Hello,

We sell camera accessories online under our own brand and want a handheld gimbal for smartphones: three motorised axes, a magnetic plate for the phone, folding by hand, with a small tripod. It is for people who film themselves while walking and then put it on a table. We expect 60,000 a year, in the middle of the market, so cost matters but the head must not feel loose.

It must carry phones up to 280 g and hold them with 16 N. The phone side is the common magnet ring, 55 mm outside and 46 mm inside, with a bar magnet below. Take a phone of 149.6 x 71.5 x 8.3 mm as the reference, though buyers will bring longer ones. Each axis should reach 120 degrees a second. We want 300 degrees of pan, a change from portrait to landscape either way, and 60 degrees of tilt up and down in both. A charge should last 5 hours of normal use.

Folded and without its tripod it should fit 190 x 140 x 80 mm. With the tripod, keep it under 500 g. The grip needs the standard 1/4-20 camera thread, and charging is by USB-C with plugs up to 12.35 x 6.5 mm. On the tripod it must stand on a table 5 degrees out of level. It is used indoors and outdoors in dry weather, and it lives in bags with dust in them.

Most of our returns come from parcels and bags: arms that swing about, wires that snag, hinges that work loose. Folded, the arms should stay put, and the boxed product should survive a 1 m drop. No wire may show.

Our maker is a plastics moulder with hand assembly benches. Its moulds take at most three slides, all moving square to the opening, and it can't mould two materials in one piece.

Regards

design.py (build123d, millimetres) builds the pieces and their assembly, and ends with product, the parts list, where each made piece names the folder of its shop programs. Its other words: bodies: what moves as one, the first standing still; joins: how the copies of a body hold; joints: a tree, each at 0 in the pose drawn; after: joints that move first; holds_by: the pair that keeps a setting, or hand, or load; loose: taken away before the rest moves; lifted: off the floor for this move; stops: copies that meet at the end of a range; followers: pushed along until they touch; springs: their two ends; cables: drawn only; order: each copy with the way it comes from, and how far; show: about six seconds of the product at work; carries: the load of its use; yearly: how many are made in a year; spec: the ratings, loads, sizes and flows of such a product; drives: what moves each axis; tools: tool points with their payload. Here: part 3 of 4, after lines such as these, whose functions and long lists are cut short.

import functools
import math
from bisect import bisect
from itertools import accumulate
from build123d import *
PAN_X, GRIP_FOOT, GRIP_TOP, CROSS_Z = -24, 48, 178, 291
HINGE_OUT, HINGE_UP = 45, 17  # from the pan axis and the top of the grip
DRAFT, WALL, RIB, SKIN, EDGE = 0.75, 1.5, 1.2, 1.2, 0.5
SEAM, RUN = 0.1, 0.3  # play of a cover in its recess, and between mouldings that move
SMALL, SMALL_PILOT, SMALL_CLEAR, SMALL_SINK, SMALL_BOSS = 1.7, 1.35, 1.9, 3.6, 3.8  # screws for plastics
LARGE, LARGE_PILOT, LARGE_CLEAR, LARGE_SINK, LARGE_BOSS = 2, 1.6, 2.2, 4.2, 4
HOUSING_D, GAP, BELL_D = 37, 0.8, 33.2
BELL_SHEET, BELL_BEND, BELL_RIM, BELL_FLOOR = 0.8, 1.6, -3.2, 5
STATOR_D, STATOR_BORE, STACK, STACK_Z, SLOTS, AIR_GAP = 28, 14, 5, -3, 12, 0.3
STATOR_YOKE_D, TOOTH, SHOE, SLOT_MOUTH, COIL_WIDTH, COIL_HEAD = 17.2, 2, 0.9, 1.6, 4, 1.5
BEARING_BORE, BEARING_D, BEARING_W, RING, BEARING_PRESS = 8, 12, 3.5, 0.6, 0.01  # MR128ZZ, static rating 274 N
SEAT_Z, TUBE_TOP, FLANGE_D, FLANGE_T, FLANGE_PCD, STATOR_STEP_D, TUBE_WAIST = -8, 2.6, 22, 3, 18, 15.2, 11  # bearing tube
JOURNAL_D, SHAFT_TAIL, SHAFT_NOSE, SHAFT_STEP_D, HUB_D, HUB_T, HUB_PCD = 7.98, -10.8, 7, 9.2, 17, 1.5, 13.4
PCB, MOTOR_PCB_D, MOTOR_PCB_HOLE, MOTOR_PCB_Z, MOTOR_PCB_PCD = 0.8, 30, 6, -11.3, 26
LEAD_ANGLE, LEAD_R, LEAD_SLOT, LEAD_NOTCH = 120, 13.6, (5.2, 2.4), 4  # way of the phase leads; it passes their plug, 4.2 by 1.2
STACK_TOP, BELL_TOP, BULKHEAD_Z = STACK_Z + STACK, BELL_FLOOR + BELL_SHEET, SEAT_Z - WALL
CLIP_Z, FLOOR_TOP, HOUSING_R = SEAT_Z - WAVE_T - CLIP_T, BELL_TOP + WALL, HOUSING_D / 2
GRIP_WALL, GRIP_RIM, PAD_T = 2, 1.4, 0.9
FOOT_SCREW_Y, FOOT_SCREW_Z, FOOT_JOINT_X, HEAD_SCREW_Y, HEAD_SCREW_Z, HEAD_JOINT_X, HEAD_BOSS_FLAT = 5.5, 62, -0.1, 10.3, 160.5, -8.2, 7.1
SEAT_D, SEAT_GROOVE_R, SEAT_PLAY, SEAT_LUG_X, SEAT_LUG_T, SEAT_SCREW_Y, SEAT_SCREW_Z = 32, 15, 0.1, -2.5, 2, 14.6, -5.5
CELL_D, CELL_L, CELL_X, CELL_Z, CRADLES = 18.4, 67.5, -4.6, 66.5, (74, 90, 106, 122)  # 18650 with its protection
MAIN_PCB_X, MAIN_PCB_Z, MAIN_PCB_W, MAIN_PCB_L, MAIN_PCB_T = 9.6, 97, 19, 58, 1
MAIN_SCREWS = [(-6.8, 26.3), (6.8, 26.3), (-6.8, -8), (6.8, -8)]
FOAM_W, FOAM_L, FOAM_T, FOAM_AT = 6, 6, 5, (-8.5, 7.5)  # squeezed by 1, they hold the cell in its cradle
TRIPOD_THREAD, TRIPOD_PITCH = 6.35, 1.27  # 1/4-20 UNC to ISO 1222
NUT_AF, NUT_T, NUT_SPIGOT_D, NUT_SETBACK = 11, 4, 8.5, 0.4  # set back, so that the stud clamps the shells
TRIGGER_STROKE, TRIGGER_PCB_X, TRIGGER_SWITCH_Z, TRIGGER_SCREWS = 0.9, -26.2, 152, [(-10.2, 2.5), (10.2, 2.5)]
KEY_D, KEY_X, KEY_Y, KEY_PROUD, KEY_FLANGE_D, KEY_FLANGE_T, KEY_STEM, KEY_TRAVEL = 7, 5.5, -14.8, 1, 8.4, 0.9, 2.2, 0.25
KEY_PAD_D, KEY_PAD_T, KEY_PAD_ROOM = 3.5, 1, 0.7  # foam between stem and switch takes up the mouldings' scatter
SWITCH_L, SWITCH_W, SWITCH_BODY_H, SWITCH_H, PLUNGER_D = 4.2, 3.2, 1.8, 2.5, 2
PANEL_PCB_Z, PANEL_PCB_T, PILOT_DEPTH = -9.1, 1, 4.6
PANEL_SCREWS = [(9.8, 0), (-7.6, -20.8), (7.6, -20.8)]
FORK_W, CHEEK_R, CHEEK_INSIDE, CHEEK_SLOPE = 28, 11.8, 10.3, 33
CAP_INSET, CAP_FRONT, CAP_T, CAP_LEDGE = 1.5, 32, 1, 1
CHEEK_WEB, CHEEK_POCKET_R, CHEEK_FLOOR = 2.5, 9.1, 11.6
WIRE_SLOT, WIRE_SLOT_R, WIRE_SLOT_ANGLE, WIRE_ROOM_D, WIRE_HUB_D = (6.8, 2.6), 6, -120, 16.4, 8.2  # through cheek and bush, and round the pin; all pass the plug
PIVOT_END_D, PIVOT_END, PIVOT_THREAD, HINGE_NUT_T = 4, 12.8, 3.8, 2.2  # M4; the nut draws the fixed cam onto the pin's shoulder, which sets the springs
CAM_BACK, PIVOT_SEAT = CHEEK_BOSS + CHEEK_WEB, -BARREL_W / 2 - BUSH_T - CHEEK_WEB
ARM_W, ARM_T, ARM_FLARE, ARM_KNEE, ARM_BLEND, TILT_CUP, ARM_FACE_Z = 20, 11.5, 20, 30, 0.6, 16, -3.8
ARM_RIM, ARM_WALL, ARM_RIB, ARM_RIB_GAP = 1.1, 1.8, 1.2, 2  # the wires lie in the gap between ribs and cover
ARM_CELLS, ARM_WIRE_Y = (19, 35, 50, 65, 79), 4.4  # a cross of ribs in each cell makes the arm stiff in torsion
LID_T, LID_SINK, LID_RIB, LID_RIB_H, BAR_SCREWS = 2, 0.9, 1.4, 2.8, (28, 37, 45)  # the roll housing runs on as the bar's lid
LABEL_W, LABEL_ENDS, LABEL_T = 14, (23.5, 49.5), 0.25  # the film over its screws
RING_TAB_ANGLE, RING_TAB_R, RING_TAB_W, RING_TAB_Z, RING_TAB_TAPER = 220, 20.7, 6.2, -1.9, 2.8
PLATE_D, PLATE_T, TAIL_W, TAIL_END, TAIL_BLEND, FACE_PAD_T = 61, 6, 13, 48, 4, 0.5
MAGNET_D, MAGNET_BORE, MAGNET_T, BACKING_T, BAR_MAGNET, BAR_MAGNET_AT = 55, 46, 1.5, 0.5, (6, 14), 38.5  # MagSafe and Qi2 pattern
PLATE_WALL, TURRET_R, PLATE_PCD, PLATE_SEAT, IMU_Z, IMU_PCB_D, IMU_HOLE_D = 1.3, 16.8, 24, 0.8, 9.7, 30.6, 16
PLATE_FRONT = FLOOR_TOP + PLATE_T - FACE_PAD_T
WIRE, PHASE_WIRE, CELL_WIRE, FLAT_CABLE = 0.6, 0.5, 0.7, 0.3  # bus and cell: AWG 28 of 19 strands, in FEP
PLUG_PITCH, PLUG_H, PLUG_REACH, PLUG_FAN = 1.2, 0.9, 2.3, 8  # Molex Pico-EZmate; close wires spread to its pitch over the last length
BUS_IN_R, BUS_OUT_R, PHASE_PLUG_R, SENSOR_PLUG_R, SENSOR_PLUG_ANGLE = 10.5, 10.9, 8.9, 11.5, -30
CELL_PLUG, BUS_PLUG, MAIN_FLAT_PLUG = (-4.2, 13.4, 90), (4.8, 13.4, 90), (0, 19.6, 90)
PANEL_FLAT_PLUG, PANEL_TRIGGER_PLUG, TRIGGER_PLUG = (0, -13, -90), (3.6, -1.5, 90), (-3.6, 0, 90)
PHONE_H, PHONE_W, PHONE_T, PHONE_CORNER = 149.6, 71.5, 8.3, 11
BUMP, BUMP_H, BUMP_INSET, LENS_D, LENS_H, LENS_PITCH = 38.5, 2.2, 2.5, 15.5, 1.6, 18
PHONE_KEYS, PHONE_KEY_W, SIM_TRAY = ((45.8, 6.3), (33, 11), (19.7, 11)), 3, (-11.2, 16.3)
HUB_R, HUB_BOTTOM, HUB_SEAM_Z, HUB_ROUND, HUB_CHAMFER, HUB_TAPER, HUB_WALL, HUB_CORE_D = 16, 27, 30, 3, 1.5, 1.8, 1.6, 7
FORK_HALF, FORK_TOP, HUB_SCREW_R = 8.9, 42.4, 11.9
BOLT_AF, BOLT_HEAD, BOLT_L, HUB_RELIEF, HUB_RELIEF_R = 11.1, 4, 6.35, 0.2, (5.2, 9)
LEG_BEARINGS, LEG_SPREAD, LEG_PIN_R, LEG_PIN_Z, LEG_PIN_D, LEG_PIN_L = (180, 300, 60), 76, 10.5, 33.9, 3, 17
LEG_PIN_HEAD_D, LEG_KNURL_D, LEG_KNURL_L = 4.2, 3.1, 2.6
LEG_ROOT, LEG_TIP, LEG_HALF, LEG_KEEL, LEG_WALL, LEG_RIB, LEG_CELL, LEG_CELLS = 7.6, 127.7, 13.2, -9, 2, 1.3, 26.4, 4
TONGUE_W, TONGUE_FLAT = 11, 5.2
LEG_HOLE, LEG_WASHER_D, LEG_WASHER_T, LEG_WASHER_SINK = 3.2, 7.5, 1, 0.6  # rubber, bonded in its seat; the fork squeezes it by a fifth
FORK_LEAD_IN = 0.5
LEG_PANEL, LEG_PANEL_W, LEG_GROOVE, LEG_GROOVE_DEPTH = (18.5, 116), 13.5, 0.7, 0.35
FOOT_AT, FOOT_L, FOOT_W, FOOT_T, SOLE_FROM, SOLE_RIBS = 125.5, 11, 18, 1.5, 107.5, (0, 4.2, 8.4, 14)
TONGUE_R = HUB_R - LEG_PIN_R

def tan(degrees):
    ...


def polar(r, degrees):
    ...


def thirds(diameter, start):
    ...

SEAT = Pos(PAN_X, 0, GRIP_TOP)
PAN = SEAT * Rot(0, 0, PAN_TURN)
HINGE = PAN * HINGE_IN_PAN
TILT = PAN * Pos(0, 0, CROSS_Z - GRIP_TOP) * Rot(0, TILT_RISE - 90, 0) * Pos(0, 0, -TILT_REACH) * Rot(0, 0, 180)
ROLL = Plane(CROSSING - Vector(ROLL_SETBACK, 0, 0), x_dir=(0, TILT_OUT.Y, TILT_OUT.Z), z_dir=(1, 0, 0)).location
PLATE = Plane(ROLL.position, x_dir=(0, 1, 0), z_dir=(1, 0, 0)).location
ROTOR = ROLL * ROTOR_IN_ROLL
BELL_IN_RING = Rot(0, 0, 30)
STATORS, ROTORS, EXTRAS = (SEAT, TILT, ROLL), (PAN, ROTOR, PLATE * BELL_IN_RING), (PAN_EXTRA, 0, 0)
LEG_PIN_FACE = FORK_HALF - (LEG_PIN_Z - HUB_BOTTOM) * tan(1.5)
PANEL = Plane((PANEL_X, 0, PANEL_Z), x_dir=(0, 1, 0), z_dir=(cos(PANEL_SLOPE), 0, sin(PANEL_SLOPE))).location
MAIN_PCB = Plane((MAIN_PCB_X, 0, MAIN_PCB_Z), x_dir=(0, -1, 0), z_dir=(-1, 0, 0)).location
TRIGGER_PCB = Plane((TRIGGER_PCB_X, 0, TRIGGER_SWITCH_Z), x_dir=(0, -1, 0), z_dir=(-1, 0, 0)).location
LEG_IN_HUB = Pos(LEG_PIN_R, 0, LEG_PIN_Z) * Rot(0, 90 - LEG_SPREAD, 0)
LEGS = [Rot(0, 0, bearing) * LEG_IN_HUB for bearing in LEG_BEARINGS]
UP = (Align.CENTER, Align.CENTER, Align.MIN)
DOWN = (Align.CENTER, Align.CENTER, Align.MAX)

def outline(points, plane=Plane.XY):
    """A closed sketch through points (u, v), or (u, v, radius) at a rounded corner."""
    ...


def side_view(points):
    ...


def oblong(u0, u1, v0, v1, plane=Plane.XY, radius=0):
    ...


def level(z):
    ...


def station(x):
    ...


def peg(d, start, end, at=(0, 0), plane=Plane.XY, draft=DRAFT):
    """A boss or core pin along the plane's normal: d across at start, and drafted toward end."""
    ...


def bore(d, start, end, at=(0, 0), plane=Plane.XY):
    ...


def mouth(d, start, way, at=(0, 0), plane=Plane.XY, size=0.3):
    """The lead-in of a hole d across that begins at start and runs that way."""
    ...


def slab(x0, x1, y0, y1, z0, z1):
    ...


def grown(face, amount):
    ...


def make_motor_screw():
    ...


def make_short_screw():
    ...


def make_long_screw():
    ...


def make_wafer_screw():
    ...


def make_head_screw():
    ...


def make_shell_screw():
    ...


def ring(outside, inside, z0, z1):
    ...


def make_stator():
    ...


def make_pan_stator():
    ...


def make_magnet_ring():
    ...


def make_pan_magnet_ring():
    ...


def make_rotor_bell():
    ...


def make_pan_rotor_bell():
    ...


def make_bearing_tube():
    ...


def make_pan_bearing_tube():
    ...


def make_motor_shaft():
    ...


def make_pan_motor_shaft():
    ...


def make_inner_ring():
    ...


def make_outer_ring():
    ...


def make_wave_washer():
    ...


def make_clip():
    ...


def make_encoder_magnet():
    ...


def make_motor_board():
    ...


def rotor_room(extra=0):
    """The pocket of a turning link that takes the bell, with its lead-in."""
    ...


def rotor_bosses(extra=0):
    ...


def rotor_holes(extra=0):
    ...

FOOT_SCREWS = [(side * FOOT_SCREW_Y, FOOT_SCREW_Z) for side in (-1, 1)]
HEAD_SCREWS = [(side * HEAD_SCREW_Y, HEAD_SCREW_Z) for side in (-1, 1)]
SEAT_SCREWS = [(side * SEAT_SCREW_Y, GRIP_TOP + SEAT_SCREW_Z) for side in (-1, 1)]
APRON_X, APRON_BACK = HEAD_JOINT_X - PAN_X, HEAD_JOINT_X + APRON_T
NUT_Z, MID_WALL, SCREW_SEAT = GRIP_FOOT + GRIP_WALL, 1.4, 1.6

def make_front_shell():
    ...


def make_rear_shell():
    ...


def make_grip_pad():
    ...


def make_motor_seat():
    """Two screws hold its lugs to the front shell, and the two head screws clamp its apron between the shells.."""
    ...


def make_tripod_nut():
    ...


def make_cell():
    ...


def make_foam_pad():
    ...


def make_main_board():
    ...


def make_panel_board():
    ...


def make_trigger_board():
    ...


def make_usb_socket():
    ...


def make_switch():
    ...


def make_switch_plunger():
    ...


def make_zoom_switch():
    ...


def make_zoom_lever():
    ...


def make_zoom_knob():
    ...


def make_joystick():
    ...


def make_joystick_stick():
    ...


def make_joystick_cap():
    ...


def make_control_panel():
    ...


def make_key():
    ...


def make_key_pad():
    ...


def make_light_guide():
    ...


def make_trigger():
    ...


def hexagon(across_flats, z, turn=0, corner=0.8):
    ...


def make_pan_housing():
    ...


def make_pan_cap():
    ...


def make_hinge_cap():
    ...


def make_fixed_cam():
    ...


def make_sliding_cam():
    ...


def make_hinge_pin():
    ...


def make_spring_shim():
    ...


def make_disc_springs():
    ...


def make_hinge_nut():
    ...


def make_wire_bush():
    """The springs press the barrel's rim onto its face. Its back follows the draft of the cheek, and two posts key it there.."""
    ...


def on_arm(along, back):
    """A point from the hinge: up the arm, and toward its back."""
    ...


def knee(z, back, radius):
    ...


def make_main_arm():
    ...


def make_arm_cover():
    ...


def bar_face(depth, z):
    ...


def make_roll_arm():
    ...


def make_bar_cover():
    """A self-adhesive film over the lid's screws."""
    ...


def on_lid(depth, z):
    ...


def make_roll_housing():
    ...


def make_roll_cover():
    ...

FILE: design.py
# ---- Output ring, plate and phone ----
def make_output_ring():
    half = RING_TAB_W / 2
    narrow = half - (FLOOR_TOP - RING_TAB_Z) * tan(RING_TAB_TAPER)
    with BuildPart() as output:
        revolve(side_view([(0, GAP), (HOUSING_R - 0.2, GAP, RUN), (HOUSING_R, FLOOR_TOP), (0, FLOOR_TOP)]), Axis.Z)
        with BuildPart():  # tab that meets the lug on the roll housing
            turn = Rot(0, 0, RING_TAB_ANGLE)
            extrude(turn * outline([(-half, FLOOR_TOP), (-narrow, RING_TAB_Z), (narrow, RING_TAB_Z), (half, FLOOR_TOP)], station(HOUSING_R - 1)), 4)
            revolve(side_view([(HOUSING_R - 1, FLOOR_TOP), (HOUSING_R - 1, GAP + RUN), (HOUSING_R + RUN, GAP + RUN), (HOUSING_R + EDGE, RING_TAB_Z), (RING_TAB_R - 0.2, RING_TAB_Z), (RING_TAB_R, FLOOR_TOP)]),
                    Axis.Z, mode=Mode.INTERSECT)
        add(rotor_room(), mode=Mode.SUBTRACT)
        pilot = TURRET_R - SEAM
        revolve(side_view([(pilot - 1, FLOOR_TOP), (pilot, FLOOR_TOP), (pilot, FLOOR_TOP + 0.9), (pilot - RUN, FLOOR_TOP + RIB), (pilot - 1, FLOOR_TOP + RIB)]), Axis.Z)
        add([peg(SMALL_BOSS + RUN, FLOOR_TOP, IMU_Z, at) for at in thirds(PLATE_PCD, 90)])
        with Locations(BELL_IN_RING):
            add(rotor_bosses())
            add(rotor_holes(), mode=Mode.SUBTRACT)
        add([bore(SMALL_PILOT, BELL_TOP, IMU_Z, at) for at in thirds(PLATE_PCD, 90)], mode=Mode.SUBTRACT)
    return output.part


def make_sensor_board():
    with BuildPart() as board:
        with BuildSketch():
            Circle(IMU_PCB_D / 2)
            Circle(IMU_HOLE_D / 2, mode=Mode.SUBTRACT)
            with Locations(*thirds(PLATE_PCD, -90)):
                Circle(SMALL_CLEAR / 2, mode=Mode.SUBTRACT)
        extrude(amount=PCB)
    return board.part


def plate_outline(inset, z):
    half = TAIL_W / 2 - inset
    with BuildSketch(level(z)) as sketch:
        Circle(PLATE_D / 2 - inset)
        with Locations((0, (inset - TAIL_END) / 2)):
            SlotOverall(TAIL_END - inset, 2 * half, rotation=90)
        fillet([v for v in sketch.vertices() if abs(abs(v.X) - half) < 0.01 and -PLATE_D / 2 < v.Y < 0], TAIL_BLEND + inset)
    return sketch.sketch.face()


def make_plate():
    floor, magnet_z = FLOOR_TOP + PLATE_WALL, PLATE_FRONT - MAGNET_T
    pilot, rib_top = MAGNET_BORE / 2 - SEAM, magnet_z - BACKING_T
    with BuildPart() as plate:
        extrude(plate_outline(0, PLATE_FRONT), FLOOR_TOP - PLATE_FRONT, taper=1)
        chamfer(plate.edges().group_by(Axis.Z)[0], EDGE)
        with BuildPart(mode=Mode.SUBTRACT):  # pockets and ribs under the pad
            extrude(plate_outline(PLATE_WALL + SEAM, PLATE_FRONT), floor - PLATE_FRONT, taper=1)
            add(peg(2 * (TURRET_R + PLATE_WALL), PLATE_FRONT, FLOOR_TOP, draft=-1), mode=Mode.SUBTRACT)
            revolve(side_view([(pilot - 1.15, FLOOR_TOP), (pilot + SEAM / 2, FLOOR_TOP), (pilot - SEAM / 2, PLATE_FRONT), (pilot - 1.05, PLATE_FRONT)]), Axis.Z, mode=Mode.SUBTRACT)
            with PolarLocations(0, 12, 15):
                add(slab(TURRET_R, PLATE_D / 2, -0.5, 0.5, FLOOR_TOP, rib_top), mode=Mode.SUBTRACT)
            for y in (-BAR_MAGNET_AT - 4, -BAR_MAGNET_AT + 4):
                add(slab(-TAIL_W, TAIL_W, y - 0.6, y + 0.6, FLOOR_TOP, magnet_z), mode=Mode.SUBTRACT)
            y = BAR_MAGNET[1] / 2 - BAR_MAGNET_AT + SEAM
            extrude(oblong(-TAIL_W, TAIL_W, y, y + 1, level(PLATE_FRONT)), -PLATE_T, taper=-1, mode=Mode.SUBTRACT)
        add([peg(2 * TURRET_R, FLOOR_TOP, PLATE_FRONT - PLATE_WALL, draft=1), mouth(2 * TURRET_R, FLOOR_TOP, 1)], mode=Mode.SUBTRACT)
        for at in thirds(PLATE_PCD, 90):
            add(bore(SMALL_SINK + 2, IMU_Z + PCB, PLATE_FRONT, at))
            add([bore(SMALL_SINK, IMU_Z + PCB + PLATE_SEAT, PLATE_FRONT, at), bore(SMALL_CLEAR, IMU_Z, PLATE_FRONT, at)], mode=Mode.SUBTRACT)
    return plate.part


def make_backing_ring():
    return ring(MAGNET_D, MAGNET_BORE, 0, BACKING_T)


def make_holding_magnet():
    return ring(MAGNET_D, MAGNET_BORE, 0, MAGNET_T)


def make_bar_magnet():
    with BuildPart() as magnet:
        Box(*BAR_MAGNET, MAGNET_T, align=UP)
    return magnet.part


def make_face_pad():
    with BuildPart() as pad:
        extrude(plate_outline(SEAM, 0), FACE_PAD_T)
    return pad.part


def make_phone():
    x, y, side = PHONE_W / 2 - BUMP_INSET - BUMP / 2, PHONE_H / 2 - BUMP_INSET - BUMP / 2, station(-PHONE_W / 2)
    with BuildPart() as phone:
        extrude(oblong(-PHONE_W / 2, PHONE_W / 2, -PHONE_H / 2, PHONE_H / 2, radius=PHONE_CORNER), PHONE_T)
        fillet(phone.edges().filter_by(Axis.Z, reverse=True), 0.8)
        extrude(oblong(x - BUMP / 2, x + BUMP / 2, y - BUMP / 2, y + BUMP / 2, radius=PHONE_CORNER - 1), -BUMP_H, taper=40)
        with Locations((x + LENS_PITCH / 2 - 1, y + LENS_PITCH / 2, -BUMP_H), (x + LENS_PITCH / 2 - 1, y - LENS_PITCH / 2, -BUMP_H), (x - LENS_PITCH / 2 + 1, y, -BUMP_H)):
            Cylinder(LENS_D / 2, LENS_H, align=DOWN)
        with BuildSketch(side):
            for at, length in PHONE_KEYS:
                with Locations((at, PHONE_T / 2)):
                    SlotOverall(length, PHONE_KEY_W)
        extrude(amount=-EDGE, taper=30)
        with BuildSketch(side):
            with Locations((SIM_TRAY[0], PHONE_T / 2)):
                SlotOverall(SIM_TRAY[1], PHONE_KEY_W + 0.2)
        extrude(amount=RUN, taper=40, mode=Mode.SUBTRACT)
        add(bore(1.1, 0, 2, (SIM_TRAY[0] - SIM_TRAY[1] / 2 + 2.2, PHONE_T / 2), side), mode=Mode.SUBTRACT)
    return phone.part


# ---- Tripod ----
def hub_radius(z):
    return HUB_R - (GRIP_FOOT - HUB_ROUND - z) * tan(HUB_TAPER)


def hub_profile():
    low = HUB_BOTTOM + HUB_CHAMFER
    return side_view([(0, HUB_BOTTOM), (hub_radius(low) - HUB_CHAMFER, HUB_BOTTOM), (hub_radius(low), low, 1.5), (hub_radius(GRIP_FOOT), GRIP_FOOT, HUB_ROUND), (0, GRIP_FOOT)])


def forks(gap, start):
    """The three forks of the yoke, which show as panels in the hub."""
    low, high = FORK_HALF + gap, FORK_HALF + gap - (FORK_TOP - HUB_BOTTOM) * tan(1.5)
    front = outline([(-low, HUB_BOTTOM), (low, HUB_BOTTOM), (high, FORK_TOP + gap, 1.5), (-high, FORK_TOP + gap, 1.5)], station(start))
    return [Rot(0, 0, bearing) * Solid.extrude(front, (HUB_R + 1 - start, 0, 0)) for bearing in LEG_BEARINGS]


def on_leg(along, up):
    point = (LEG_IN_HUB * Pos(along, 0, up)).position
    return (point.X, point.Z)


def yoke_moulding():
    """The yoke as it leaves the mould."""
    back, roof = LEG_PIN_R - TONGUE_R - RUN, LEG_PIN_Z + TONGUE_R + RUN
    with BuildPart() as yoke:
        add(forks(0, 0))
        add([peg(SMALL_BOSS + 2 * RUN, HUB_SEAM_Z, FORK_TOP + 1, at, draft=-DRAFT) for at in thirds(2 * HUB_SCREW_R, 0)], mode=Mode.SUBTRACT)
        add(bore(2 * HUB_R, HUB_BOTTOM, HUB_SEAM_Z))
        revolve(hub_profile(), Axis.Z, mode=Mode.INTERSECT)
        with BuildPart(mode=Mode.PRIVATE) as slot:  # its roof is the stop of the open leg
            extrude(side_view([(back - 0.01, HUB_BOTTOM - 1), (back + 0.14, roof, 4.5), (LEG_PIN_R + 2.5, roof), on_leg(2.4, TONGUE_FLAT), on_leg(9, TONGUE_FLAT), (HUB_R + 5, HUB_BOTTOM - 1)]), TONGUE_W, both=True)
            half = TONGUE_W / 2 + RUN
            edge = math.sqrt(hub_radius(LEG_PIN_Z) ** 2 - half ** 2)
            flank = [(0, half), (edge - 2 * FORK_LEAD_IN, half), (edge + 2 * FORK_LEAD_IN, half + 2 * FORK_LEAD_IN), (2 * HUB_R, half + 2 * FORK_LEAD_IN)]  # flared, to squeeze the washers as the leg goes in
            plans = [outline([(x, side * (y - up * tan(DRAFT))) for side in (1, -1) for x, y in flank[::side]], level(HUB_BOTTOM - 1 + up)) for up in (0, HUB_R)]
            loft(plans, ruled=True, mode=Mode.INTERSECT)
        add([Rot(0, 0, bearing) * slot.part for bearing in LEG_BEARINGS], mode=Mode.SUBTRACT)
        add(peg(HUB_CORE_D, FORK_TOP, HUB_BOTTOM + WALL), mode=Mode.SUBTRACT)
        for at in thirds(2 * HUB_SCREW_R, 0):
            add([bore(SMALL_SINK, HUB_BOTTOM, HUB_BOTTOM + WALL, at), bore(SMALL_CLEAR, HUB_BOTTOM, HUB_SEAM_Z, at)], mode=Mode.SUBTRACT)
    return yoke.part


def make_tripod_yoke():
    with BuildPart() as yoke:
        add(yoke_moulding())
        for place in LEGS:
            add([place * bore(LEG_PIN_D, -HUB_R, HUB_R, plane=Plane.XZ), place * peg(LEG_PIN_HEAD_D + 2 * SEAM, -LEG_PIN_FACE - SEAM, 1 - LEG_PIN_FACE, plane=Plane.XZ, draft=45)], mode=Mode.SUBTRACT)
    return yoke.part


def make_hub_cover():
    roof = GRIP_FOOT - HUB_WALL
    with BuildPart() as cover:
        revolve(hub_profile(), Axis.Z)
        split(bisect_by=level(HUB_SEAM_Z + SEAM), keep=Keep.TOP)
        room = hub_radius(HUB_SEAM_Z) - HUB_WALL + 0.2
        revolve(side_view([(0, HUB_SEAM_Z), (room, HUB_SEAM_Z), (room - 0.18, roof, HUB_ROUND - HUB_WALL), (0, roof)]), Axis.Z, mode=Mode.SUBTRACT)
        add(forks(SEAM, HUB_R / 2), mode=Mode.SUBTRACT)
        with BuildPart():  # screw bosses, run into the wall
            with BuildSketch(level(HUB_SEAM_Z)):
                with PolarLocations(HUB_SCREW_R + SMALL_BOSS / 2, 3):
                    SlotCenterToCenter(SMALL_BOSS, SMALL_BOSS)
            extrude(amount=roof + RUN - HUB_SEAM_Z, taper=-DRAFT)
            add(bore(2 * room + RUN, HUB_SEAM_Z, GRIP_FOOT), mode=Mode.INTERSECT)
        for at in thirds(2 * HUB_SCREW_R, 0):
            add(peg(SMALL_PILOT + SEAM, HUB_SEAM_Z, HUB_SEAM_Z + 8, at), mode=Mode.SUBTRACT)
        extrude(hexagon(BOLT_AF + 2 * WALL, FORK_TOP), BOLT_HEAD + RUN, taper=-DRAFT)
        with BuildSketch(level(FORK_TOP)):
            RegularPolygon(BOLT_AF / 2 + SEAM, 6, major_radius=False)
        extrude(amount=BOLT_HEAD, taper=DRAFT, mode=Mode.SUBTRACT)
        add(bore(TRIPOD_THREAD + 0.25, roof, GRIP_FOOT), mode=Mode.SUBTRACT)
        inner, outer, floor = *HUB_RELIEF_R, GRIP_FOOT - HUB_RELIEF  # clears the gate marks under the grip
        revolve(side_view([(inner, GRIP_FOOT), (inner + RUN, floor), (outer - RUN, floor), (outer, GRIP_FOOT)]), Axis.Z, mode=Mode.SUBTRACT)
    return cover.part


def make_tripod_bolt():
    r = TRIPOD_THREAD / 2
    with BuildPart() as bolt:
        with BuildSketch():
            RegularPolygon(BOLT_AF / 2, 6, major_radius=False)
        extrude(amount=-BOLT_HEAD)
        revolve(side_view([(0, 0), (r, 0), (r, BOLT_L - EDGE), (r - EDGE, BOLT_L), (0, BOLT_L)]), Axis.Z)
    return bolt.part


def leg_round(radius, start, end):
    """A cylinder about the line on which the closed legs meet."""
    return bore(2 * radius, start, end, (0, -LEG_PIN_R), Plane.YZ)


def leg_pockets():
    """Outlines between the ribs, on one side of the keel."""
    first, wide = LEG_ROOT + LEG_RIB / 2 + RUN, LEG_HALF + 0.2
    for k in range(LEG_CELLS):
        a, b = max(LEG_ROOT + k * LEG_CELL - 0.4, first), LEG_ROOT + (k + 1) * LEG_CELL - 0.4
        middle = ((a + b) / 2, 0)
        yield from ([(a, 0), middle, (a, wide)], [middle, (b, 0), (b, wide)], [(a, wide), middle, (b, wide)])
    for y0, y1 in zip(SOLE_RIBS, SOLE_RIBS[1:]):
        yield [(b, y0), (LEG_TIP - WALL, y0), (LEG_TIP - WALL, y1), (b, y1)]


def leg_hinge_holes():
    """The hole for the pin, and on each flank a seat for a friction washer."""
    seats = [peg(LEG_WASHER_D + RUN, side * (TONGUE_W / 2 - LEG_WASHER_SINK), side * TONGUE_W, plane=Plane.XZ, draft=-3) for side in (-1, 1)]
    return [bore(LEG_HOLE, -HUB_R, HUB_R, plane=Plane.XZ), *seats]

def make_leg():
    edge = math.sqrt(HUB_R ** 2 - LEG_HALF ** 2) - LEG_PIN_R
    flank = (LEG_HALF - RUN) / tan(60) - LEG_PIN_R + RUN
    keel = (LEG_KEEL + LEG_PIN_R - RUN) * tan(60)
    with BuildPart() as leg:
        with BuildSketch(station(0)):
            with BuildLine():
                ThreePointArc((-LEG_HALF, edge), (0, TONGUE_R), (LEG_HALF, edge))
                Polyline((LEG_HALF, edge), (LEG_HALF - RUN, flank), (keel, LEG_KEEL), (-keel, LEG_KEEL), (RUN - LEG_HALF, flank), (-LEG_HALF, edge))
            make_face()
        extrude(amount=LEG_TIP + 1)
        extrude(side_view([(LEG_ROOT, edge), (LEG_ROOT + 0.15, LEG_KEEL - 1), (LEG_TIP - 0.15, LEG_KEEL - 1), (LEG_TIP, edge), (LEG_TIP - 0.15, TONGUE_R + 1), (LEG_ROOT + 0.15, TONGUE_R + 1)]),
                HUB_R, both=True, mode=Mode.INTERSECT)
        add(LEG_IN_HUB.inverse() * slab(SOLE_FROM, 2 * LEG_TIP, -HUB_R, HUB_R, -HUB_R, FOOT_T), mode=Mode.SUBTRACT)
        with BuildPart():  # tongue; its underside is the stop of the closed leg
            add(bore(2 * TONGUE_R, -TONGUE_W / 2, TONGUE_W / 2, plane=Plane.XZ))
            extrude(side_view([(0, -TONGUE_R), (LEG_ROOT + 1, -TONGUE_R - 0.37), (LEG_ROOT + 1, TONGUE_R), (0, TONGUE_R)]), TONGUE_W / 2, both=True)
            split(bisect_by=level(TONGUE_FLAT), keep=Keep.BOTTOM)
            add(leg_round(HUB_R, -HUB_R, HUB_R), mode=Mode.INTERSECT)
            extrude(oblong(-3.3, LEG_ROOT - 1, LEG_WALL - TONGUE_W / 2, TONGUE_W / 2 - LEG_WALL, level(LEG_KEEL), EDGE), 2.6 - LEG_KEEL, taper=DRAFT, mode=Mode.SUBTRACT)
            add(leg_hinge_holes(), mode=Mode.SUBTRACT)
        with BuildPart(mode=Mode.SUBTRACT):
            with BuildSketch(level(LEG_KEEL - 1)) as pockets:
                for corners in leg_pockets():
                    add(grown(outline(corners), RUN / 2 - LEG_RIB / 2))
                fillet(pockets.vertices(), EDGE)
                mirror(about=Plane.XZ)
            extrude(amount=HUB_R, dir=(0, 0, 1), taper=DRAFT)
            add(leg_round(HUB_R - LEG_WALL, 0, LEG_TIP), mode=Mode.INTERSECT)
        with BuildPart(mode=Mode.SUBTRACT):  # groove round the panel on its back
            with BuildSketch():
                add(oblong(*LEG_PANEL, -LEG_PANEL_W / 2, LEG_PANEL_W / 2, radius=2.5))
                add(oblong(LEG_PANEL[0] + LEG_GROOVE, LEG_PANEL[1] - LEG_GROOVE, LEG_GROOVE - LEG_PANEL_W / 2, LEG_PANEL_W / 2 - LEG_GROOVE, radius=2.5 - LEG_GROOVE), mode=Mode.SUBTRACT)
            extrude(amount=HUB_R)
            add(leg_round(HUB_R - LEG_GROOVE_DEPTH, 0, LEG_TIP), mode=Mode.SUBTRACT)
    return leg.part


def make_leg_pin():
    with BuildPart() as pin:
        Cylinder(LEG_PIN_D / 2, LEG_PIN_L, align=UP)
        chamfer(pin.edges().group_by(Axis.Z)[-1], RUN)
        Cylinder(LEG_KNURL_D / 2, LEG_KNURL_L, align=UP)
        add(peg(LEG_PIN_HEAD_D, 0, 1, draft=45))
    return pin.part


def make_leg_washer():
    return ring(LEG_WASHER_D, LEG_HOLE + RUN, 0, LEG_WASHER_T)


def make_foot():
    with BuildPart() as foot:
        extrude(oblong(-FOOT_L / 2, FOOT_L / 2, -FOOT_W / 2, FOOT_W / 2, radius=2), FOOT_T)
    return foot.part


FLIP = Rot(180, 0, 0)
MOTOR_PCB = Pos(0, 0, MOTOR_PCB_Z) * FLIP
SENSOR_PCB = PLATE * Pos(0, 0, IMU_Z + PCB) * FLIP
BEARINGS = [(n, z) for n, extra in enumerate(EXTRAS) for z in (SEAT_Z, TUBE_TOP + extra - BEARING_W)]
KEYS = [PANEL * Pos(side * KEY_X, KEY_Y) for side in (-1, 1)]
SWITCHES = [key * Pos(0, 0, PANEL_PCB_Z + PANEL_PCB_T) for key in KEYS] + [TRIGGER_PCB * Pos(0, 0, PCB)]

if __name__ == "__main__":
    motor_screw, wafer_screw, head_screw = make_motor_screw(), make_wafer_screw(), make_head_screw()
    short_screw, long_screw, shell_screw = make_short_screw(), make_long_screw(), make_shell_screw()
    stator, magnets, bell, tube, shaft = make_stator(), make_magnet_ring(), make_rotor_bell(), make_bearing_tube(), make_motor_shaft()
    inner_ring, outer_ring, wave_washer, clip = make_inner_ring(), make_outer_ring(), make_wave_washer(), make_clip()
    encoder_magnet, motor_board, hinge_cap = make_encoder_magnet(), make_motor_board(), make_hinge_cap()
    leg, leg_pin, leg_washer, foot = make_leg(), make_leg_pin(), make_leg_washer(), make_foot()
    key, key_pad, switch, plunger, foam_pad = make_key(), make_key_pad(), make_switch(), make_switch_plunger(), make_foam_pad()
    assembly = Compound(children=[
        Location() * make_front_shell(),  # Front shell-1
        Location() * make_rear_shell(),  # Rear shell-1
        Location() * make_grip_pad(),  # Grip pad-1
        *[Pos(FOOT_JOINT_X - SCREW_SEAT, y, z) * Rot(0, -90, 0) * shell_screw for y, z in FOOT_SCREWS],  # Shell screw
        *[Pos(APRON_BACK + SCREW_SEAT, y, z) * Rot(0, 90, 0) * head_screw for y, z in HEAD_SCREWS],  # Head screw
        SEAT * make_motor_seat(),  # Motor seat-1
        *[Pos(PAN_X + SEAT_LUG_X + SEAT_LUG_T, y, z) * Rot(0, 90, 0) * long_screw for y, z in SEAT_SCREWS],  # Seat screw
        Pos(0, 0, GRIP_FOOT) * make_tripod_nut(),  # Tripod nut-1
        Pos(CELL_X, 0, CELL_Z) * make_cell(),  # Cell-1
        MAIN_PCB * make_main_board(),  # Main board-1
        *[MAIN_PCB * Pos(0, y, MAIN_PCB_T) * foam_pad for y in FOAM_AT],  # Foam pad
        *[MAIN_PCB * Pos(x, y, MAIN_PCB_T) * short_screw for x, y in MAIN_SCREWS],  # Main board screw
        PANEL * Pos(0, 0, PANEL_PCB_Z) * make_panel_board(),  # Panel board-1
        *[PANEL * Pos(x, y, PANEL_PCB_Z) * FLIP * short_screw for x, y in PANEL_SCREWS],  # Panel board screw
        PANEL * make_usb_socket(),  # USB socket-1
        PANEL * make_joystick(),  # Joystick-1
        PANEL * make_joystick_stick(),  # Joystick stick-1
        PANEL * make_joystick_cap(),  # Joystick cap-1
        PANEL * make_zoom_switch(),  # Zoom switch-1
        PANEL * make_zoom_lever(),  # Zoom lever-1
        PANEL * make_zoom_knob(),  # Zoom knob-1
        PANEL * make_control_panel(),  # Control panel-1
        PANEL * make_light_guide(),  # Light guide-1
        *[place * key for place in KEYS],  # Key
        *[place * Pos(0, 0, SWITCH_H + KEY_PAD_ROOM) * key_pad for place in SWITCHES],  # Key pad
        *[place * switch for place in SWITCHES],  # Switch
        *[place * plunger for place in SWITCHES],  # Switch plunger
        Location() * make_trigger(),  # Trigger-1
        TRIGGER_PCB * make_trigger_board(),  # Trigger board-1
        *[TRIGGER_PCB * Pos(x, y) * FLIP * short_screw for x, y in TRIGGER_SCREWS],  # Trigger board screw
        SEAT * make_pan_bearing_tube(),  # Pan bearing tube-1
        SEAT * make_pan_stator(),  # Pan stator-1
        *[place * tube for place in (TILT, ROLL)],  # Bearing tube
        *[place * stator for place in (TILT, ROLL)],  # Stator
        *[STATORS[n] * Pos(0, 0, z) * outer_ring for n, z in BEARINGS],  # Bearing outer ring
        *[ROTORS[n] * Pos(0, 0, z) * inner_ring for n, z in BEARINGS],  # Bearing inner ring
        *[place * Pos(*at, BULKHEAD_Z) * FLIP * motor_screw for place in STATORS for at in thirds(FLANGE_PCD, 0)],  # Stator screw
        *[place * MOTOR_PCB * motor_board for place in STATORS],  # Motor board
        *[place * MOTOR_PCB * Pos(*at, PCB) * short_screw for place in STATORS for at in thirds(MOTOR_PCB_PCD, 60)],  # Motor board screw
        PAN * make_pan_rotor_bell(),  # Pan rotor bell-1
        PAN * make_pan_magnet_ring(),  # Pan magnet ring-1
        PAN * make_pan_motor_shaft(),  # Pan motor shaft-1
        *[place * bell for place in ROTORS[1:]],  # Rotor bell
        *[place * magnets for place in ROTORS[1:]],  # Magnet ring
        *[place * shaft for place in ROTORS[1:]],  # Motor shaft
        *[place * Pos(*at, BELL_FLOOR + extra - HUB_T) * FLIP * wafer_screw for place, extra in zip(ROTORS, EXTRAS) for at in thirds(HUB_PCD, 60)],  # Rotor screw
        *[place * wave_washer for place in ROTORS],  # Wave washer
        *[place * Pos(0, 0, CLIP_Z) * clip for place in ROTORS],  # Clip
        *[place * encoder_magnet for place in ROTORS],  # Encoder magnet
        PAN * make_pan_housing(),  # Pan housing-1
        PAN * make_pan_cap(),  # Pan cap-1
        *[PAN * Pos(0, y, 0) * Rot(90, 0, 0) * hinge_cap for y in (FORK_W / 2, CAP_T - FORK_W / 2)],  # Hinge cap
        HINGE * make_fixed_cam(),  # Fixed cam-1
        HINGE * make_sliding_cam(),  # Sliding cam-1
        HINGE * make_hinge_pin(),  # Hinge pin-1
        HINGE * make_disc_springs(),  # Disc springs-1
        HINGE * make_spring_shim(),  # Spring shim-1
        HINGE * Pos(0, 0, CAM_BACK) * make_hinge_nut(),  # Hinge nut-1
        HINGE * make_wire_bush(),  # Wire bush-1
        TILT * make_main_arm(),  # Main arm-1
        TILT * make_arm_cover(),  # Arm cover-1
        ROTOR * make_roll_arm(),  # Roll arm-1
        ROLL * on_lid(LABEL_T, LABEL_ENDS[0]) * make_bar_cover(),  # Bar cover-1
        *[ROTOR * Pos(bar_face(LID_SINK, z)[0], 0, z) * Rot(0, -90, 0) * wafer_screw for z in BAR_SCREWS],  # Arm screw
        ROLL * make_roll_housing(),  # Roll housing-1
        ROLL * make_roll_cover(),  # Roll cover-1
        PLATE * make_output_ring(),  # Output ring-1
        SENSOR_PCB * make_sensor_board(),  # Sensor board-1
        PLATE * make_plate(),  # Plate-1
        *[PLATE * Pos(*at, IMU_Z + PCB + PLATE_SEAT) * short_screw for at in thirds(PLATE_PCD, 90)],  # Plate screw
        PLATE * Pos(0, 0, PLATE_FRONT - MAGNET_T - BACKING_T) * make_backing_ring(),  # Backing ring-1
        PLATE * Pos(0, 0, PLATE_FRONT - MAGNET_T) * make_holding_magnet(),  # Holding magnet-1
        PLATE * Pos(0, -BAR_MAGNET_AT, PLATE_FRONT - MAGNET_T) * make_bar_magnet(),  # Bar magnet-1
        PLATE * Pos(0, 0, PLATE_FRONT) * make_face_pad(),  # Face pad-1
        PLATE * Pos(0, 0, PLATE_FRONT + FACE_PAD_T) * make_phone(),  # Phone-1
        Location() * make_tripod_yoke(),  # Tripod yoke-1
        Location() * make_hub_cover(),  # Hub cover-1
        Pos(0, 0, GRIP_FOOT - HUB_WALL) * make_tripod_bolt(),  # Tripod bolt-1
        *[Pos(*at, HUB_BOTTOM + WALL) * FLIP * long_screw for at in thirds(2 * HUB_SCREW_R, 0)],  # Hub screw
        *[place * leg for place in LEGS],  # Leg
        *[place * Pos(0, LEG_PIN_FACE, 0) * Rot(90, 0, 0) * leg_pin for place in LEGS],  # Leg pin
        *[place * Rot(turn, 0, 0) * Pos(0, 0, TONGUE_W / 2 - LEG_WASHER_SINK) * leg_washer for place in LEGS for turn in (90, -90)],  # Leg washer
        *[Rot(0, 0, bearing) * Pos(FOOT_AT, 0, 0) * foot for bearing in LEG_BEARINGS],  # Foot
    ])


# ---- Wiring ----
BUS_COLOURS = ("red", "black", "yellow", "white")
BUS_IN, BUS_OUT = (BUS_IN_R, 0, 0), (*polar(BUS_OUT_R, LEAD_ANGLE), LEAD_ANGLE + 180)
PHASE_PLUG = (*polar(PHASE_PLUG_R, -LEAD_ANGLE), -LEAD_ANGLE)
SENSOR_PLUG = (*polar(SENSOR_PLUG_R, SENSOR_PLUG_ANGLE), SENSOR_PLUG_ANGLE + 180)


def at_plug(board, plug, top):
    """The frame at a plug's mouth: x along its wires, y across them from pin 1 on. A top of 0 is the board's back."""
    return board * Pos(*plug[:2], top + PLUG_H if top else -PLUG_H) * Rot(0, 0, plug[2]) * Pos(PLUG_REACH, 0, 0) * Rot(0 if top else 180, 0, 0)


def way_of(body, place, *points):
    return [(body, (place * Pos(*point)).position) for point in points]


def loom(colours, d, first, corners, last, bend, pitch=PLUG_PITCH):
    """Wires from the frame first over rounded corners to the frame last, pin 1 to pin 1. Four of them close up into a bundle between the plugs."""
    corners = [(corners[0][0], first.position), *corners, (corners[-1][0], last.position)]
    ways = [(b[1] - a[1]).normalized() for a, b in zip(corners, corners[1:])]
    across = Plane(first).y_dir
    stations = [(corners[0][0], first.position, ways[0], across)]
    for (body, corner), before, after in zip(corners[1:], ways, ways[1:]):
        angle = before.get_angle(after)
        if angle < 0.1:
            stations.append((body, corner, after, across))
            continue
        axis, start = Axis((0, 0, 0), before.cross(after)), corner - before * bend * tan(angle / 2)
        radius = axis.direction.cross(before) * -bend
        for turn in (0, angle / 2, angle) if angle > 50 else (0, angle):
            stations.append((body, start - radius + radius.rotate(axis, turn), before.rotate(axis, turn), across.rotate(axis, turn)))
        across = stations[-1][3]
    stations.append((corners[-1][0], last.position, ways[-1], across))
    twist = across.get_signed_angle(Plane(last).y_dir, ways[-1])
    longest = max(range(1, len(stations)), key=lambda k: (stations[k][0] != stations[k - 1][0]) * 1000 + (stations[k][1] - stations[k - 1][1]).length)
    if abs(twist) > 90:  # the wires wind round each other
        body, start, heading, side = stations[longest - 1]
        stations.insert(longest, (body, (start + stations[longest][1]) / 2, heading, side.rotate(Axis((0, 0, 0), heading), twist / 2)))
        longest += 1
    run = [0, *accumulate((b[1] - a[1]).length for a, b in zip(stations, stations[1:]))]
    wires = []
    for n, colour in enumerate(colours):
        points = []
        for k, (body, point, heading, side) in enumerate(stations):
            side = side.rotate(Axis((0, 0, 0), heading), twist * (k >= longest))
            flat = side * (n - (len(colours) - 1) / 2) * (pitch + (PLUG_PITCH - pitch) * max(0, 1 - (run[-1] - run[k]) / PLUG_FAN))
            bundle = (side * (n // 2 - 0.5) + heading.cross(side) * (n % 2 - 0.5)) * (d + 0.02)
            fan = 1 if len(colours) != 4 or corners[0][0] == corners[-1][0] else max(0, 1 - min(run[k], run[-1] - run[k]) / 5)
            points.append([body, [round(v, 2) for v in point + flat * fan + bundle * (1 - fan)], [round(v, 3) for v in heading]])
        wires.append({"d": d, "finish": f"{colour} plastic", "through": points})
    return wires


def ahead(body, mouth, length):
    return way_of(body, mouth, (length, 0, 0))


def through_shaft(n, fixed, turning, out):
    """From a motor board's outgoing plug into the shaft, and out of its nose up to the height out."""
    z = MOTOR_PCB_Z - PCB - PLUG_H
    return [*way_of(fixed, STATORS[n], (0, 0, z)), *way_of(turning, ROTORS[n], (0, 0, out))]


def wiring():
    bus_in, bus_out, phases = ([at_plug(place * MOTOR_PCB, plug, PCB) for place in STATORS] for plug in (BUS_IN, BUS_OUT, PHASE_PLUG))
    cell, bus, main_flat = (at_plug(MAIN_PCB, plug, MAIN_PCB_T) for plug in (CELL_PLUG, BUS_PLUG, MAIN_FLAT_PLUG))
    panel_flat, panel_trigger = (at_plug(PANEL * Pos(0, 0, PANEL_PCB_Z), plug, 0) for plug in (PANEL_FLAT_PLUG, PANEL_TRIGGER_PLUG))
    trigger, sensor = at_plug(TRIGGER_PCB, TRIGGER_PLUG, 0), at_plug(SENSOR_PCB, SENSOR_PLUG, PCB)
    world, bend, over_board = Location(), 4 * WIRE, MOTOR_PCB_Z - PCB - PLUG_H
    # The leads of cell, bus and trigger lie in loops in the head, so that they are plugged with the shells 45 apart
    cell_top = Pos(CELL_X, 6.6, CELL_Z + CELL_L)
    wires = loom(("red", "red", "black", "black", "white"), CELL_WIRE, cell_top, [
        *way_of("grip", world, (CELL_X, 6.6, 139), (-17, 6.8, 139), (-17, 6.8, 147), (-3.5, 6.8, 147), (3, 6.2, 136), (5.6, 4.6, 130), (5.6, 4.2, 116.8)), *ahead("grip", cell, 1.3)], cell, 4 * CELL_WIRE, CELL_WIRE + 0.1)
    wires += loom(BUS_COLOURS, WIRE, bus, [
        *ahead("grip", bus, 1.2), *way_of("grip", world, (5.7, -4.8, 116.5), (5.7, -4.8, 130.5), (3, -4.8, 137.5), (-20, -4.2, 138.5), (-20, -4.2, 145.5), (-4.5, -4.2, 145.5), (-7.9, 0, 156)),
        *ahead("grip", bus_in[0], 3.3)], bus_in[0], 5 * WIRE)
    wires += loom(("white",), FLAT_CABLE, main_flat, [*ahead("grip", main_flat, 9), *way_of("grip", PANEL, (0, -23.6, PANEL_PCB_Z - 0.6)), *ahead("grip", panel_flat, 3)], panel_flat, bend)
    wires += loom(("blue", "black"), WIRE, panel_trigger, [
        *ahead("grip", panel_trigger, 4), *way_of("grip", world, (-9.4, 3.6, 159.5), (-12, 3.6, 138), (-19.5, 3.6, 138), (-19.5, 3.6, 158.4)), *ahead("grip", trigger, 4.1)], trigger, bend)
    cheek, well, over_ribs = -CHEEK_FLOOR - 0.7, HINGE_UP - SKIN - 1.2, ARM_T - SKIN - ARM_RIB_GAP / 2
    slot, before_slot = polar(WIRE_SLOT_R, WIRE_SLOT_ANGLE), Vector(polar(WIRE_SLOT_R, WIRE_SLOT_ANGLE)) + Vector(polar(6, WIRE_SLOT_ANGLE - 90))
    window_x, window_z = on_arm(8.8, over_ribs)
    wires += loom(BUS_COLOURS, WIRE, bus_out[0], [
        *through_shaft(0, "grip", "pan housing", well),
        *way_of("pan housing", PAN, (20, 0, well), (27, 0, 11), (31, -6.5, 8.5), (35, cheek, 8.5), (36.3, cheek, 12.5)),
        *way_of("pan housing", HINGE, (before_slot.X, before_slot.Y, cheek), (*slot, cheek)), *way_of("main arm", HINGE, (*slot, -ARM_WIRE_Y - 0.2)),
        *way_of("main arm", TILT, (window_x + 0.5, ARM_WIRE_Y, window_z), (knee(SKIN + ARM_RIB_GAP / 2 - TILT_CUP, over_ribs, 0)[0], ARM_WIRE_Y, SKIN + ARM_RIB_GAP / 2 - TILT_CUP),
                (24, ARM_WIRE_Y, SKIN + ARM_RIB_GAP / 2 - TILT_CUP), (17.5, 0, over_board))], bus_in[1], bend)
    wires += loom(BUS_COLOURS, WIRE, bus_out[1], [
        *through_shaft(1, "main arm", "roll arm", 11), *way_of("roll arm", ROTOR, (13, 0, 11), (13, 0, 22), (13, 3.6, 28.5), (14.6, 3.6, 47.5)),
        *way_of("roll arm", ROLL, (18.6, 0.5, -11.8), (15.4, 0, over_board))], bus_in[2], bend)
    wires += loom(BUS_COLOURS, WIRE, bus_out[2], through_shaft(2, "roll arm", "plate", IMU_Z - PLUG_H), sensor, bend)
    for body, place, plug in zip(("grip", "main arm", "roll arm"), STATORS, phases):
        radial = place * Rot(0, 0, LEAD_ANGLE)
        wires += loom(("orange", "green", "blue"), PHASE_WIRE, radial * Pos(12.2, 0, STACK_Z - COIL_HEAD) * FLIP, way_of(body, radial, (LEAD_R - 0.2, 0, -7), (LEAD_R + 0.6, 0, over_board)),
                      plug, 3.2 * PHASE_WIRE, PHASE_WIRE + 0.05)
    return wires


CABLES = wiring()
GREY, BLACK = "#c3c7d1 plastic", "black rubber"


def made(name, material, finish, **more):
    return {name: {"folder": name.lower().replace(" ", "_"), "material": material, "finish": finish, **more}}


def bought(name, what, finish=None, material=None, grams=None, **more):
    given = {"bought": what, "finish": finish, "material": material, "grams": grams, **more}
    return {name: {key: value for key, value in given.items() if value is not None}}


def wafer_head(name, length):
    thread = {"male": True, "d": SMALL, "pitch": -0.75, "from": [0, 0, 0], "to": [0, 0, -length]}
    return bought(name, f"wafer-head screw for plastics {SMALL} x {length}, head 3.2 x 0.6", "zinc steel", "steel", 0.12, threads=[thread])


def copies(name, motor, each=1):
    return [f"{name}-{each * (motor - 1) + k + 1}" for k in range(each)]


def every(name, count):
    return copies(name, 1, count)


def xyz(place, *point):
    return [round(v, 3) for v in (place * Pos(*point)).position]


def way(place, *direction):
    return [round(v, 5) for v in (place * Pos(*direction)).position - place.position]


def own(name, motor):
    """A copy of a piece of which the pan motor has a longer one."""
    return f"Pan {name.lower()}-1" if motor == 1 else f"{name}-{motor - 1}"


def stator_side(n):
    return [own("Bearing tube", n), own("Stator", n), f"Motor board-{n}", *copies("Bearing outer ring", n, 2), *copies("Stator screw", n, 3), *copies("Motor board screw", n, 3)]


def rotor_side(n):
    return [*(own(name, n) for name in ("Rotor bell", "Magnet ring", "Motor shaft")), *(f"{name}-{n}" for name in ("Wave washer", "Clip", "Encoder magnet")), *copies("Bearing inner ring", n, 2), *copies("Rotor screw", n, 3)]


def motor_joins(n):
    return [[own("Stator", n), own("Bearing tube", n), "glue"], [own("Magnet ring", n), own("Rotor bell", n), "glue"], [f"Encoder magnet-{n}", own("Motor shaft", n), "glue"], [f"Clip-{n}", own("Motor shaft", n), "snap"],
            *([name, own("Bearing tube", n), "press"] for name in copies("Bearing outer ring", n, 2)), *([name, own("Motor shaft", n), "glue"] for name in copies("Bearing inner ring", n, 2))]  # bonded under the washer's preload


def put(names, place, direction, travel):
    return {"put": [names] if isinstance(names, str) else names, "from": way(place, *direction), "travel": travel}


WORLD, OUT, IN = Location(), (0, 0, 1), (0, 0, -1)


def motor_steps(n):
    """The motor is built onto the link that it turns."""
    turning = ROTORS[n - 1]
    rear, front = ([f"Bearing outer ring-{k}", f"Bearing inner ring-{k}"] for k in (2 * n - 1, 2 * n))
    return [{"group": f"bell {n}", "steps": [{"put": [own("Rotor bell", n)]}, put(own("Magnet ring", n), turning, IN, 15)]}, put(f"@bell {n}", turning, IN, 20),
            put(own("Motor shaft", n), turning, IN, 20), put(copies("Rotor screw", n, 3), turning, IN, 27),
            {"group": f"stator {n}", "steps": [{"put": [own("Bearing tube", n)]}, put(rear, turning, IN, 6), put(front, turning, OUT, 6), put(own("Stator", n), turning, OUT, 15)]},
            put(f"@stator {n}", turning, IN, 23), put(f"Wave washer-{n}", turning, IN, 5), put(f"Clip-{n}", turning, (-1, 0, 0), 12), put(f"Encoder magnet-{n}", turning, IN, 5)]


def board_steps(n):
    fixed = STATORS[n - 1]
    return [put(copies("Stator screw", n, 3), fixed, IN, 12), put(f"Motor board-{n}", fixed, IN, 10), put(copies("Motor board screw", n, 3), fixed, IN, 10)]


MOTOR = "frameless BLDC gimbal motor 2805, 12 slots, 14 poles, 8.4 V, 8.5 ohm, 0.07 N m/A"  # 100 turns of 0.2 a tooth
PAN_MOTOR = "frameless BLDC gimbal motor 2810, 12 slots, 14 poles, 8.4 V, 9 ohm, 0.12 N m/A"  # 85 turns of 0.22 a tooth
ZOOM = "slide switch 8.4 x 3.5 x 3.6, side lever, springs back to the middle from both ends"
BEARING, TACT, STICK = "ball bearing MR128ZZ 8x12x3.5", "tact switch PTS810 4.2 x 3.2 x 2.5, 1.6 N", "two-axis thumbstick 11 x 11, 10k, self-centring"
TRIPOD_NUT_THREAD = {"male": False, "d": TRIPOD_THREAD, "pitch": TRIPOD_PITCH, "from": [0, 0, NUT_SETBACK], "to": [0, 0, GRIP_WALL + NUT_T]}
TRIPOD_BOLT_THREAD = {"male": True, "d": TRIPOD_THREAD, "pitch": TRIPOD_PITCH, "from": [0, 0, 0], "to": [0, 0, BOLT_L]}
PIN_THREAD = {"male": True, "d": PIVOT_END_D, "pitch": 0.7, "from": [0, 0, PIVOT_END - PIVOT_THREAD], "to": [0, 0, PIVOT_END]}
STATOR_SCREW_THREAD = {"male": True, "d": LARGE, "pitch": 0.4, "from": [0, 0, 0], "to": [0, 0, -4]}
# From stop to stop. In landscape the corner of a phone over 150 long meets the main arm from -23 of tilt on, so there the controller stops at -20
RANGES = {"pan": [-252, 88], "tilt": [-268, 73], "roll": [-154, 179]}
PAN_DRIVE, DRIVE = ({"rated": rated, "peak": peak, "speed": 120, "brake": False} for rated, peak in ((0.075, 0.1), (0.045, 0.06)))

product = {
    "name": "Folding three-axis phone gimbal with magnetic plate and tripod",
    "yearly": 60000,
    "pieces": {
        **made("Front shell", "PC-ABS", GREY), **made("Rear shell", "PC-ABS", GREY), **made("Grip pad", "rubber EPDM", "#c3c7d1 rubber"),
        **made("Motor seat", "PA6-GF30", "black plastic"), **made("Tripod nut", "brass C260", "brass", threads=[TRIPOD_NUT_THREAD]), **made("Foam pad", "foam", "black foam"),
        **made("Key pad", "foam", "black foam"),
        **made("Control panel", "PC", "#aeb2bb plastic"), **made("Light guide", "PC", "clear"), **made("Key", "ABS", GREY), **made("Joystick cap", "ABS", GREY), **made("Zoom knob", "ABS", GREY), **made("Trigger", "ABS", GREY),
        **{k: v for name in ("Main board", "Panel board", "Trigger board", "Motor board", "Sensor board") for k, v in made(name, "FR4", "green").items()},
        **made("Bearing tube", "aluminium 6061-T6", "aluminium"), **made("Motor shaft", "stainless steel 303", "stainless steel"), **made("Rotor bell", "steel DC01", "blackened steel"),
        **made("Pan bearing tube", "aluminium 6061-T6", "aluminium"), **made("Pan motor shaft", "stainless steel 303", "stainless steel"), **made("Pan rotor bell", "steel DC01", "blackened steel"),
        **made("Pan housing", "PA6-GF30", GREY), **made("Pan cap", "PC-ABS", GREY), **made("Hinge cap", "aluminium 5052-H32", "aluminium"),
        **made("Fixed cam", "alloy steel 42CrMo4", "blackened steel"), **made("Sliding cam", "alloy steel 42CrMo4", "blackened steel"),
        **made("Hinge pin", "bolt steel 23MnB4", "zinc steel", threads=[PIN_THREAD]), **made("Wire bush", "acetal (POM)", "black plastic"),
        **made("Main arm", "PA6-GF30", GREY), **made("Arm cover", "PC-ABS", GREY), **made("Roll arm", "PA6-GF30", GREY), **made("Bar cover", "PC", GREY),
        **made("Roll housing", "PA6-GF30", GREY), **made("Roll cover", "PC-ABS", GREY),
        **made("Output ring", "PA6-GF30", GREY), **made("Plate", "PC-ABS", GREY), **made("Backing ring", "steel DC01", "zinc steel"), **made("Face pad", "rubber EPDM", "#aeb2bb rubber"),
        **made("Tripod yoke", "PA6-GF30", GREY), **made("Hub cover", "PA6-GF30", GREY), **made("Leg", "PA6-GF30", GREY), **made("Foot", "rubber EPDM", BLACK),
        **made("Leg washer", "rubber EPDM", BLACK),
        **bought("Stator", MOTOR, "copper", "electrical steel M270-35A", 17), **bought("Pan stator", PAN_MOTOR, "copper", "electrical steel M270-35A", 30),
        **bought("Magnet ring", MOTOR, "blackened steel", "NdFeB", 5), **bought("Pan magnet ring", PAN_MOTOR, "blackened steel", "NdFeB", 10),
        **bought("Bearing outer ring", BEARING, "steel", "bearing steel 100Cr6", 0.7), **bought("Bearing inner ring", BEARING, "steel", "bearing steel 100Cr6", 0.35),
        **bought("Wave washer", "wave washer 8.1 x 9.9, 0.9 free, for bearing preload", "blackened steel", "spring steel", 0.03, flexible=True),
        **bought("Clip", "crescent retaining ring for a shaft of 8, groove 7, 0.7 thick", "blackened steel", "spring steel", 0.12, flexible=True),
        **bought("Encoder magnet", "ring magnet 11 x 8 x 1.5, magnetised across", "nickel", "NdFeB", 0.5),
        **bought("Holding magnet", "segmented ring magnet 55 x 46 x 1.5, MagSafe pattern, 16 N", "nickel", "NdFeB", 8),
        **bought("Bar magnet", "bar magnet 14 x 6 x 1.5", "nickel", "NdFeB", 0.9),
        **bought("Disc springs", "stack of 6 disc springs DIN 2093 12.5 x 5.2 x 0.5, 5.1 free, greased", "blackened steel", "spring steel", 2.4, flexible=True),
        **bought("Spring shim", "shim ring DIN 988 8 x 14 x 0.5", "steel", "steel", 0.4),
        **bought("Hinge nut", "ISO4035 M4"),
        **bought("Cell", "Li-ion cell 18650 3.7 V 2000 mAh on leads, with protection circuit and thermistor", "#2a6fc9 plastic", "steel", 45),
        **bought("USB socket", "USB-C receptacle GCT USB4125, 6 pins, 5 V 3 A", "stainless steel", "stainless steel 304", 0.5, inside="black plastic"),
        **bought("Joystick", STICK, "black plastic", "PA6", 1.2), **bought("Joystick stick", STICK, "black plastic", "PA6", 0.2),
        **bought("Zoom switch", ZOOM, "black plastic", "PA6", 0.2), **bought("Zoom lever", ZOOM, "black plastic", "PA6", 0.02),
        **bought("Switch", TACT, "stainless steel", "PA6", 0.05), **bought("Switch plunger", TACT, "black plastic", "PA6", 0.01),
        **bought("Tripod bolt", "hexagon bolt 1/4-20 UNC x 1/4", "zinc steel", "steel", 4.7, threads=[TRIPOD_BOLT_THREAD]),
        **bought("Leg pin", "steel pin 3 x 17, countersunk head, knurled under it", "zinc steel", "steel", 0.9),
        **wafer_head("Arm screw", 6), **wafer_head("Rotor screw", 6),
        **bought("Stator screw", "wafer-head screw M2 x 4 with locking patch, head 4 x 0.8", "zinc steel", "steel", 0.15, threads=[STATOR_SCREW_THREAD]),
        **bought("Shell screw", "TAPPING 2x8"), **bought("Head screw", "TAPPING 2x10"), **bought("Hub screw", "TAPPING 1.7x6"), **bought("Seat screw", "TAPPING 1.7x6"),
        **{k: v for name in ("Main board", "Panel board", "Trigger board", "Motor board", "Plate") for k, v in bought(name + " screw", "TAPPING 1.7x5").items()},
        **bought("Phone", "smartphone 149.6 x 71.5 x 8.3 with magnet ring", "#e3c3a3 paint", "glass", 199, prop=True),
    },
    "bodies": {
        "grip": ["Front shell-1", "Rear shell-1", *stator_side(1)],
        "pan housing": ["Pan housing-1", "Pan cap-1", *every("Hinge cap", 2), "Fixed cam-1", "Hinge pin-1", "Hinge nut-1", "Wire bush-1", *rotor_side(1)],
        "main arm": ["Main arm-1", "Arm cover-1", "Spring shim-1", "Disc springs-1", *stator_side(2)],
        "cam": ["Sliding cam-1"],
        "roll arm": ["Roll arm-1", "Bar cover-1", "Roll housing-1", *every("Arm screw", 3), "Roll cover-1", *rotor_side(2), *stator_side(3)],
        "plate": ["Output ring-1", "Sensor board-1", "Plate-1", *every("Plate screw", 3), "Backing ring-1", "Holding magnet-1", "Bar magnet-1", "Face pad-1", *rotor_side(3)],
        "phone": ["Phone-1"],
        **{f"leg {n}": [f"Leg-{n}", f"Foot-{n}", *copies("Leg washer", n, 2)] for n in (1, 2, 3)},
        **{f"key {n}": [f"Key-{n}", f"Key pad-{n}", f"Switch plunger-{n}"] for n in (1, 2)},
        "trigger": ["Trigger-1", "Key pad-3", "Switch plunger-3"],
        "stick": ["Joystick stick-1", "Joystick cap-1"],
        "zoom": ["Zoom lever-1", "Zoom knob-1"],
    },

    "joins": [
        *(join for n in (1, 2, 3) for join in motor_joins(n)),
        ["Grip pad-1", "Front shell-1", "glue"], ["Control panel-1", "Rear shell-1", "glue"], ["Light guide-1", "Control panel-1", "glue"], ["Joystick cap-1", "Joystick stick-1", "press"],
        ["Zoom knob-1", "Zoom lever-1", "press"],
        *([name, "Main board-1", "glue"] for name in every("Foam pad", 2)), *([pad, name, "glue"] for pad, name in zip(every("Key pad", 3), ("Key-1", "Key-2", "Trigger-1"))),
        *([name, "Panel board-1", "solder"] for name in ("USB socket-1", "Joystick-1", "Zoom switch-1", "Switch-1", "Switch-2")), ["Switch-3", "Trigger board-1", "solder"],
        *([name, "Pan housing-1", "glue"] for name in every("Hinge cap", 2)), ["Pan cap-1", "Pan housing-1", "press"], ["Fixed cam-1", "Pan housing-1", "press"],
        ["Arm cover-1", "Main arm-1", "snap"], ["Roll cover-1", "Roll housing-1", "snap"], ["Bar cover-1", "Roll housing-1", "glue"],
        *([name, "Plate-1", "glue"] for name in ("Backing ring-1", "Bar magnet-1", "Face pad-1")), ["Holding magnet-1", "Backing ring-1", "glue"],
        *([f"Foot-{n}", f"Leg-{n}", "glue"] for n in (1, 2, 3)), *([name, "Tripod yoke-1", "press"] for name in every("Leg pin", 3)),
        *([name, f"Leg-{n}", "glue"] for n in (1, 2, 3) for name in copies("Leg washer", n, 2)),
    ],
